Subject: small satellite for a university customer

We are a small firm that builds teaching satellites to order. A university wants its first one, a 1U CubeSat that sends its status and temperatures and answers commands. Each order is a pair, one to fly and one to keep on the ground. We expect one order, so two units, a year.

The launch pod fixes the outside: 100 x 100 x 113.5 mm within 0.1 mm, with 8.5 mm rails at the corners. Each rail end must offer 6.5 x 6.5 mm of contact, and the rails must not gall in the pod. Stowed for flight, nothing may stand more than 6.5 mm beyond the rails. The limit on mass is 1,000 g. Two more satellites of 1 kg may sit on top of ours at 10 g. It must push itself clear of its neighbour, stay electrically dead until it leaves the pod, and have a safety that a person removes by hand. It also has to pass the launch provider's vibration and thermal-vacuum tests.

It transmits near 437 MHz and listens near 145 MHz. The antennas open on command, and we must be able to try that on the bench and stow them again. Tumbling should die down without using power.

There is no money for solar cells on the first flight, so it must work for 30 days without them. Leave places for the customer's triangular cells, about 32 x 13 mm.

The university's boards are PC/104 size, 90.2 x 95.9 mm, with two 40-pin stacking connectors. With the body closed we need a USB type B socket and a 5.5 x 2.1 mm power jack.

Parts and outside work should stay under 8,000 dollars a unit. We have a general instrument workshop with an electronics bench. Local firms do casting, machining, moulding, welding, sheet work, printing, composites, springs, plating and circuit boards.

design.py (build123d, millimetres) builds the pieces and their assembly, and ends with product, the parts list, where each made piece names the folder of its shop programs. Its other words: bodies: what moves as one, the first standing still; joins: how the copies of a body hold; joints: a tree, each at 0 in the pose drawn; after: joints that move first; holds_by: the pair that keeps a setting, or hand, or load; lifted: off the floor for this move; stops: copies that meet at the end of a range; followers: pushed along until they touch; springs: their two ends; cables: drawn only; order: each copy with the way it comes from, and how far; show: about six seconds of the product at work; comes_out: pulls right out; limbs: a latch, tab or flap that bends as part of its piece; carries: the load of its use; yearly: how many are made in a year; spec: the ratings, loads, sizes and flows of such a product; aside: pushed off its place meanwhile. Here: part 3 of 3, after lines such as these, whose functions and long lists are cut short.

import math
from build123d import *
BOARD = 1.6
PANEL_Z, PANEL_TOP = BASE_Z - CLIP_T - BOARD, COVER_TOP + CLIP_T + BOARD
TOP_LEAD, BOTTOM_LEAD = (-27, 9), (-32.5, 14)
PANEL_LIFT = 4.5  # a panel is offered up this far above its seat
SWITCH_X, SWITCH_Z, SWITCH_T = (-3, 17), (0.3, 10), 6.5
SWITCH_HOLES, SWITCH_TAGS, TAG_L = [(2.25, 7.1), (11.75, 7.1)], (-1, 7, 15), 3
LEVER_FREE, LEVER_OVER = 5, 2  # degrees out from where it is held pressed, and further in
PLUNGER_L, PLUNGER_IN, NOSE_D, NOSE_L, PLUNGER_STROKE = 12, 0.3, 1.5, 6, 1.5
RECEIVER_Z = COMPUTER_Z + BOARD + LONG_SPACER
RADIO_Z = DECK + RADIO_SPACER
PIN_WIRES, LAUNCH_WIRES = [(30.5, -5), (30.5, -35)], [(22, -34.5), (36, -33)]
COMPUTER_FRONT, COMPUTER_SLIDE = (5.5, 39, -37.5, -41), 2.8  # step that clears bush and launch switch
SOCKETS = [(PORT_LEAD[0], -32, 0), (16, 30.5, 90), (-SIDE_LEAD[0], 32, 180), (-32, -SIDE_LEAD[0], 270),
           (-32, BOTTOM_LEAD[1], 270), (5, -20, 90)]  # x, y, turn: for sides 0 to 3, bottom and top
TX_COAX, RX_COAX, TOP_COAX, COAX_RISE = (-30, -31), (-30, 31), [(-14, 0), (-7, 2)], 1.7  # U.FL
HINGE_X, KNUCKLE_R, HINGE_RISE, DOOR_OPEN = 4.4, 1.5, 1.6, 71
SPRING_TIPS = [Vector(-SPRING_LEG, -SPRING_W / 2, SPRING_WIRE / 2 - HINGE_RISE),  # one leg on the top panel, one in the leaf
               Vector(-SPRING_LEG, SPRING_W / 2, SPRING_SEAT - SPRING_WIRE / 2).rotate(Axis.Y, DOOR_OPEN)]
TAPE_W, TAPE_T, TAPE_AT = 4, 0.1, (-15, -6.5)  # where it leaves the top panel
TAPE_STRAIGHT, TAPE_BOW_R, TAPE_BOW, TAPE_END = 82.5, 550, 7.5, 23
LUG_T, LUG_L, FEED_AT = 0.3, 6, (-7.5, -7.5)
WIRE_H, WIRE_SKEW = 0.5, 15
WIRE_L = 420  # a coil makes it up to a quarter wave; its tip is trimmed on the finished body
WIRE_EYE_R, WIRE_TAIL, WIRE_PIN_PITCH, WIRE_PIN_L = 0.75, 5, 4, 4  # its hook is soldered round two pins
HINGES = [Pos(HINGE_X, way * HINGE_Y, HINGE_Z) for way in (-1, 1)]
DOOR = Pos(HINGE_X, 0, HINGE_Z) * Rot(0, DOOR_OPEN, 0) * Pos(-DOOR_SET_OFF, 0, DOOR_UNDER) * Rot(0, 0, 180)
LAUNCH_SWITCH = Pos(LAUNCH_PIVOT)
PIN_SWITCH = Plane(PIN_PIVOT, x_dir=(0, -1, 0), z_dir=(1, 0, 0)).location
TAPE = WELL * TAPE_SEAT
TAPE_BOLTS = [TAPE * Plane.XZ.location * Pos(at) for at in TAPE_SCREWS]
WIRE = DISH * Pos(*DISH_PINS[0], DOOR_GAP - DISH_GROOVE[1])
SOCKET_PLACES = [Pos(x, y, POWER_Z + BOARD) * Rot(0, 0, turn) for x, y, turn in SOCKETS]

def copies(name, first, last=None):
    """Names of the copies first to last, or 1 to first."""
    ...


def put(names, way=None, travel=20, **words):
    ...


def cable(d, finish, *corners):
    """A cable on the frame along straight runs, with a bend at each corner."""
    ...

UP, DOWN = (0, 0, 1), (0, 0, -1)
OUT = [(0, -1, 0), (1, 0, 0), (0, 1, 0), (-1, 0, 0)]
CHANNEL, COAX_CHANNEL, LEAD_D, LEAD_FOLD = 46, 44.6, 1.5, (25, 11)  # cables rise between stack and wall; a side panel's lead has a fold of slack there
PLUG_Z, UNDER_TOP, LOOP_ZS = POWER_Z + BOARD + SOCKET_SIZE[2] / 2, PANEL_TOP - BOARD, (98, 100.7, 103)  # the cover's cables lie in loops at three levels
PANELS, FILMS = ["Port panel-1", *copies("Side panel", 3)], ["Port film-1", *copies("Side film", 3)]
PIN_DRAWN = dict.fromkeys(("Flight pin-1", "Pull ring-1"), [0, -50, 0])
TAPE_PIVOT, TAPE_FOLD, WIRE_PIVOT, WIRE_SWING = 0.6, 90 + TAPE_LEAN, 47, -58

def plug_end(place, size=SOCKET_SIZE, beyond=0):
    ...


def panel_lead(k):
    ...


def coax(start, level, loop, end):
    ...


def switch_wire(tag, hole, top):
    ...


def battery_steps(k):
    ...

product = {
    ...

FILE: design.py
    # Stowed, the tape is three turns in its well and the wire nearly five in its dish, both wholly under the shut door.
    "limbs": [
        {"name": "tape whip", "of": "Tape whip-1", "box": [[-TAPE_W, -TAPE_STRAIGHT, TAPE_PIVOT], [TAPE_W, TAPE_W, 200]],
         "at": (TAPE * Pos(0, -TAPE_T / 2, TAPE_PIVOT)).position, "axis": [1, 0, 0], "range": [0, TAPE_FOLD]},
        {"name": "wire whip", "of": "Wire whip-1", "box": [[-WIRE_L - 5, -5, -1], [-WIRE_PIVOT, 5, 2]],
         "at": (WIRE * Pos(-WIRE_PIVOT, -WIRE_EYE_R, WIRE_H / 2)).position, "axis": UP, "range": [WIRE_SWING, 0]},
    ],
    "stops": [{"joint": "door", "at": 0, "between": ["Hinge leaf-1", "Hinge fork-1"]},
              {"joint": "door", "at": -DOOR_OPEN, "between": ["Door-1", "Wire dish-1"]},
              {"joint": "flight pin", "at": 0, "between": ["Flight pin-1", "Pin bush-1"]},
              {"joint": "pin switch", "at": -LEVER_FREE, "between": ["Switch lever-2", "Lever stop-1"]}],
    "followers": [{"joint": "pin switch", "between": ["Switch lever-2", "Flight pin-1"], "toward": -1},
                  {"joint": "detent", "between": ["Detent ball-1", "Flight pin-1"], "toward": -1}],
    "springs": [{"copy": name, "from": ["frame", at.position + SPRING_TIPS[0]], "to": ["door", at.position + SPRING_TIPS[1]]}
                for name, at in zip(copies("Door spring", 2), HINGES)],
    # Rails: BATTERY, 7.4 V 3.4 Ah from two pairs of cells, each with its protection and a 1 A fuse, goes down the bus to the computer board
    #   and through the pin switch and the launch switch in series (two wires each, 10 A); as SWITCHED it comes back up to the power board.
    #   CHARGE, 5 V 1.3 A from the jack, behind a fuse and guards against reversed and high voltage, feeds a balancing charger on each
    #   battery board (8.4 V, 0.28 A, only while its thermistor reads 0 to 45 C), with the flight pin in.
    #   +5V, 1 A, through a diode each from the converter, from CHARGE or from USB, so that ground power never reaches SWITCHED:
    #   the computer and, each through a switch of its own, the receiver (32 mA) and the transmitter (0.15 A). The USB chip runs on USB power only.
    #   +3V3, 0.1 A, made on the computer board for the controller, which a supervisor with a watchdog resets,
    #   and on the power board for the thermometers, each behind a resistor, so that a shorted panel costs only its own reading.
    #   The battery's 25 Wh last 50 days at 21 mW: asleep 2.5 mW; every 4 minutes a beacon of 2 s (7.7 mW) and 4 s of listening (3.3 mW); heaters 7 mW.
    #   SOLAR, 8.8 V, through a diode a panel to a shunt at 8.4 V, and through one more to the battery. No solar cells are fitted.
    #   BURN_1 and BURN_2, 0.5 A for 6 s, one after the other: SWITCHED through a high-side switch each, so the resistors are dead until fired.
    #   The chromated frame is GND, and the whips' ground.
    # Each panel's lead carries its solar strings and its thermometer to the power board; the top panel's also feeds the release resistors.
    # The side panels' leads are four twisted wires with a plug at each end. Two coaxial cables join the radios to the whips.
    # Leads are tied to the spacers and staked with silicone; the bottom panel's flat lead is drawn round, at its thickness
    "cables": [
        *[panel_lead(k) for k in range(4)],
        cable(1, "grey plastic", (*BOTTOM_LEAD, PANEL_Z + BOARD), (*BOTTOM_LEAD, 10.2), (-45.7, BOTTOM_LEAD[1], 10.2), (-45.7, BOTTOM_LEAD[1], PLUG_Z),
              plug_end(SOCKET_PLACES[4])),
        cable(LEAD_D, "grey plastic", (*TOP_LEAD, UNDER_TOP), (*TOP_LEAD, LOOP_ZS[1]), (27, TOP_LEAD[1], LOOP_ZS[1]), (27, SOCKETS[5][1], PLUG_Z), plug_end(SOCKET_PLACES[5])),
        coax(TX_COAX, RADIO_Z, [(-35, TX_COAX[1], LOOP_ZS[0]), (-35, 25, LOOP_ZS[0])], TOP_COAX[0]),
        coax(RX_COAX, RECEIVER_Z, [(-30, RX_COAX[1], LOOP_ZS[1]), (22, RX_COAX[1], LOOP_ZS[1]), (22, 20, LOOP_ZS[2])], TOP_COAX[1]),
        cable(0.6, "white plastic", (TAPE_BOLTS[1] * Pos(0, LUG_L, TAPE_T + LUG_T / 2)).position, (*FEED_AT, UNDER_TOP)),
        *[switch_wire((LAUNCH_SWITCH * Pos(x, 0, SWITCH_Z[1] + TAG_L)).position, hole, 24) for x, hole in zip(SWITCH_TAGS[::2], LAUNCH_WIRES)],
        *[switch_wire((PIN_SWITCH * Pos(x, -1.4, SWITCH_Z[1] + TAG_L / 2)).position, hole, 23) for x, hole in zip(SWITCH_TAGS[::2], PIN_WIRES)],
    ],
    "order": [
        put("Base plate-1"),
        *[put(names, OUT[(k + 2) % 4], 5) for k, names in enumerate([copies("Clinch nut", 3) + ["Pin bush-1"], "Clinch nut-4", "Clinch nut-5", "Clinch nut-6"])],
        put(copies("Standoff", 4), DOWN), put(copies("Panel nut", 4), UP, 5),
        put(copies("Damping rod", 2), OUT[2], 100), put(copies("Panel clip", 4), DOWN),
        put(["Foot-1", *copies("Plunger foot", 2)], DOWN), put("M3 screw-1", UP),
        put(["Plunger-1", "Plunger nose-1"], DOWN), put(["Plunger-2", "Plunger nose-2"], DOWN), put(copies("Plunger nut", 2), UP),
        put(["Switch-1", "Switch lever-1"], path=[[0, -15, 0]]), put(copies("Switch screw", 2), OUT[0]), put(copies("M2 nut", 2), OUT[2], 5),
        put("Bottom panel-1", DOWN), put(copies("Panel screw", 3), DOWN),
        # The switch foot's shim is peeled, and its screw tightened, with the tube on and the foot pushed into the rail's corner
        put("Foot shim-1", DOWN), put("Switch foot-1", DOWN), put("Foot screw-1", DOWN),
        {"group": "transmitter", "steps": [put("Transmitter board-1"), put(copies("Radio header", 2), DOWN), put(["Shield can-1", "Coax socket-1"], UP)]},
        {"group": "computer", "steps": [
            put("Computer board-1"), put(["USB socket-1", "USB insert-1"], UP), put(["Power jack-1", "Base header-1", "Lever stop-1", *copies("Radio socket", 2)], UP),
            put("Base header-2", UP), put(["Switch-2", "Switch lever-2"], UP), put(copies("Switch screw", 3, 4), UP), put(copies("M2 nut", 3, 4), DOWN),
            put(copies("Radio spacer", 4), UP), put(copies("M3 screw", 6, 9), DOWN), put("@transmitter", UP), put(copies("M3 screw", 10, 13), UP)]},
        put("@computer", path=[[0, COMPUTER_SLIDE, 0], [0, 0, 45]]),
        # The pin goes in before the cells do, and is drawn only while tube and port panel go on. Its cone lifts the roller; the detent is set against it
        {"group": "pin", "steps": [put("Flight pin-1"), put("Pull ring-1", in_place="opened")]},
        put("@pin", OUT[0], 30), put(["Detent-1", "Detent ball-1"], UP),
        put(copies("Long spacer", 4), UP, 40), put(["Header extender-1", "Coax plug-1"], UP, 30), put("Header extender-2", UP, 30),
        {"group": "receiver", "steps": [put("Receiver board-1"), put(["Stacking header-1", "Coax socket-2"], UP), put("Stacking header-2", UP)]},
        put("@receiver", UP, 30), put([*copies("Spacer", 4), "Coax plug-2"], UP),
        *[step for k in (1, 2) for step in ({"group": f"battery {k}", "steps": battery_steps(k)}, put(f"@battery {k}", UP, 30), put(copies("Spacer", 4 * k + 1, 4 * k + 4), UP))],
        {"group": "power", "steps": [
            put("Power board-1"), {"group": "magnet", "steps": [put("Magnet holder-1"), put("Magnet-1", OUT[1], 30)]}, put("@magnet", UP),
            put(copies("M3 screw", 14, 15), DOWN), put(["Top header-1", *copies("Panel socket", 6)], UP), put("Top header-2", UP)]},
        put("@power", UP, 30), put(copies("Short damping rod", 2), UP, 100),
        # The leads are laid and tied on the open stack; each side lead's free end is then drawn out through its slot in the wall
        *[put(f"Panel plug-{k}", OUT[turn // 90], 7) for k, (x, y, turn) in enumerate(SOCKETS[:5], 1)],
        # The shims are peeled until each bar's top gauges level with its ledge; the stack's screws are tightened with the tube on and the bars lined up
        put(copies("Top sleeve", 4), UP), put(copies("Stack shim", 4), UP), put(copies("Stack bar", 2), UP), put(copies("Stack screw", 4), UP),
        {"group": "tube", "steps": [
            put("Port wall-1"), put("Rear wall-1", OUT[3], 110), put(copies("Rivet", 3), OUT[0]), put(copies("Rivet", 4, 6), OUT[2])]},
        put("@tube", UP, 115, aside=PIN_DRAWN),
        *[put(names, OUT[k]) for k, names in enumerate([copies("Chassis screw", 3), "Chassis screw-4", "Chassis screw-5", "Chassis screw-6"])],
        *[step for k, name in enumerate(PANELS) for step in (
            {"group": f"side {k}", "steps": [put(name), put(f"Lead socket-{k + 1}", OUT[k - 2]), put(FILMS[k], OUT[k - 2]), put(f"Lead plug-{k + 1}", UP, 7)]},
            put(f"@side {k}", path=[[0, 0, PANEL_LIFT], [20 * v for v in OUT[k]]], **({} if k else {"aside": PIN_DRAWN})))],
        {"group": "door", "steps": [put("Door-1"), put(copies("Hinge leaf", 2), DOOR.z_axis.direction), put(copies("Door screw", 4), -DOOR.z_axis.direction)]},
        {"group": "tape", "steps": [
            put("Tape well-1"), put(copies("Insert", 2), -TAPE.y_axis.direction, 5), put("Tape whip-1", -TAPE.z_axis.direction, 200),
            put("Solder lug-1", -TAPE.y_axis.direction, 5), put(copies("Tape screw", 2), -TAPE.y_axis.direction, 5)]},
        {"group": "tension", "steps": [put("Spring block-1"), put("Line spring-1", OUT[1], 5), put(copies("M2 screw", 5, 6), OUT[1], 8)]},
        # The forks' screws are tightened last, with the pins in and the door swinging freely, which lines the two hinges up
        {"group": "antennas", "steps": [
            put("Top panel-1"), put(copies("Coax socket", 3, 4), DOWN), put(copies("Wire pin", 2), UP, 8), put("@tape", path=[[0, 0, -5], -200 * TAPE.z_axis.direction]),
            put("@tension", DOWN), put(copies("Flat screw", 4), UP, 8), put(copies("M2 nut", 5, 6), DOWN, 5), put("Wire dish-1", UP, 5), put("Wire whip-1", UP, 5),
            put(copies("Hinge fork", 2), UP), put(copies("M2 screw", 4), DOWN),
            put(copies("Door spring", 2), UP), put("@door", path=[[-1, 0, 8], [20, 0, 20]]), put("Hinge pin-1", OUT[0], 25), put("Hinge pin-2", OUT[2], 25)]},
        # The cover lies upside down beside the stack, at the end of its loops of 100 and more, while its three plugs go in
        #   and the line is tied to its spring and threaded up through the panel
        {"group": "cover", "steps": [
            put("Cover plate-1"), put(copies("Panel nut", 5, 8), DOWN, 5), put(copies("Panel clip", 5, 8), UP), put(copies("Foot", 2, 5), UP), put(copies("M3 screw", 2, 5), DOWN),
            put("@antennas", UP, 30), put(copies("Panel screw", 4, 7), UP), put(copies("Coax plug", 3, 4), DOWN)]},
        put("Panel plug-6", OUT[1], 7), put("@cover", UP, 35), put(copies("Cover screw", 4), UP),
    ],
    "show": [
        {"move": {"tape whip": TAPE_FOLD, "wire whip": WIRE_SWING}, "seconds": 0.9},
        {"move": {"door": -DOOR_OPEN}, "seconds": 0.9},
        {"move": {"flight pin": 25}, "seconds": 1.1},
        {"move": {"launch switch": LEVER_FREE, "rear plunger": PLUNGER_STROKE, "front plunger": PLUNGER_STROKE}, "seconds": 0.7},
        {"move": {"door": 0}, "seconds": 0.6},
        {"move": {"tape whip": 0, "wire whip": 0}, "seconds": 0.7},
        {"move": {"launch switch": 0, "rear plunger": 0, "front plunger": 0, "flight pin": 0}, "seconds": 1.3},
    ],
    "carries": [{"on": copies("Foot", 2, 5), "newtons": 200}],  # two more cubes above it in the pod, at 10 g
    "spec": {"grams": 990, "volts": 7.4,
             "loads": [{"on": name, "newtons": 12, "way": way} for name, way in zip(copies("Cell cage", 2), (DOWN, OUT[1]))]},  # 10 g
}
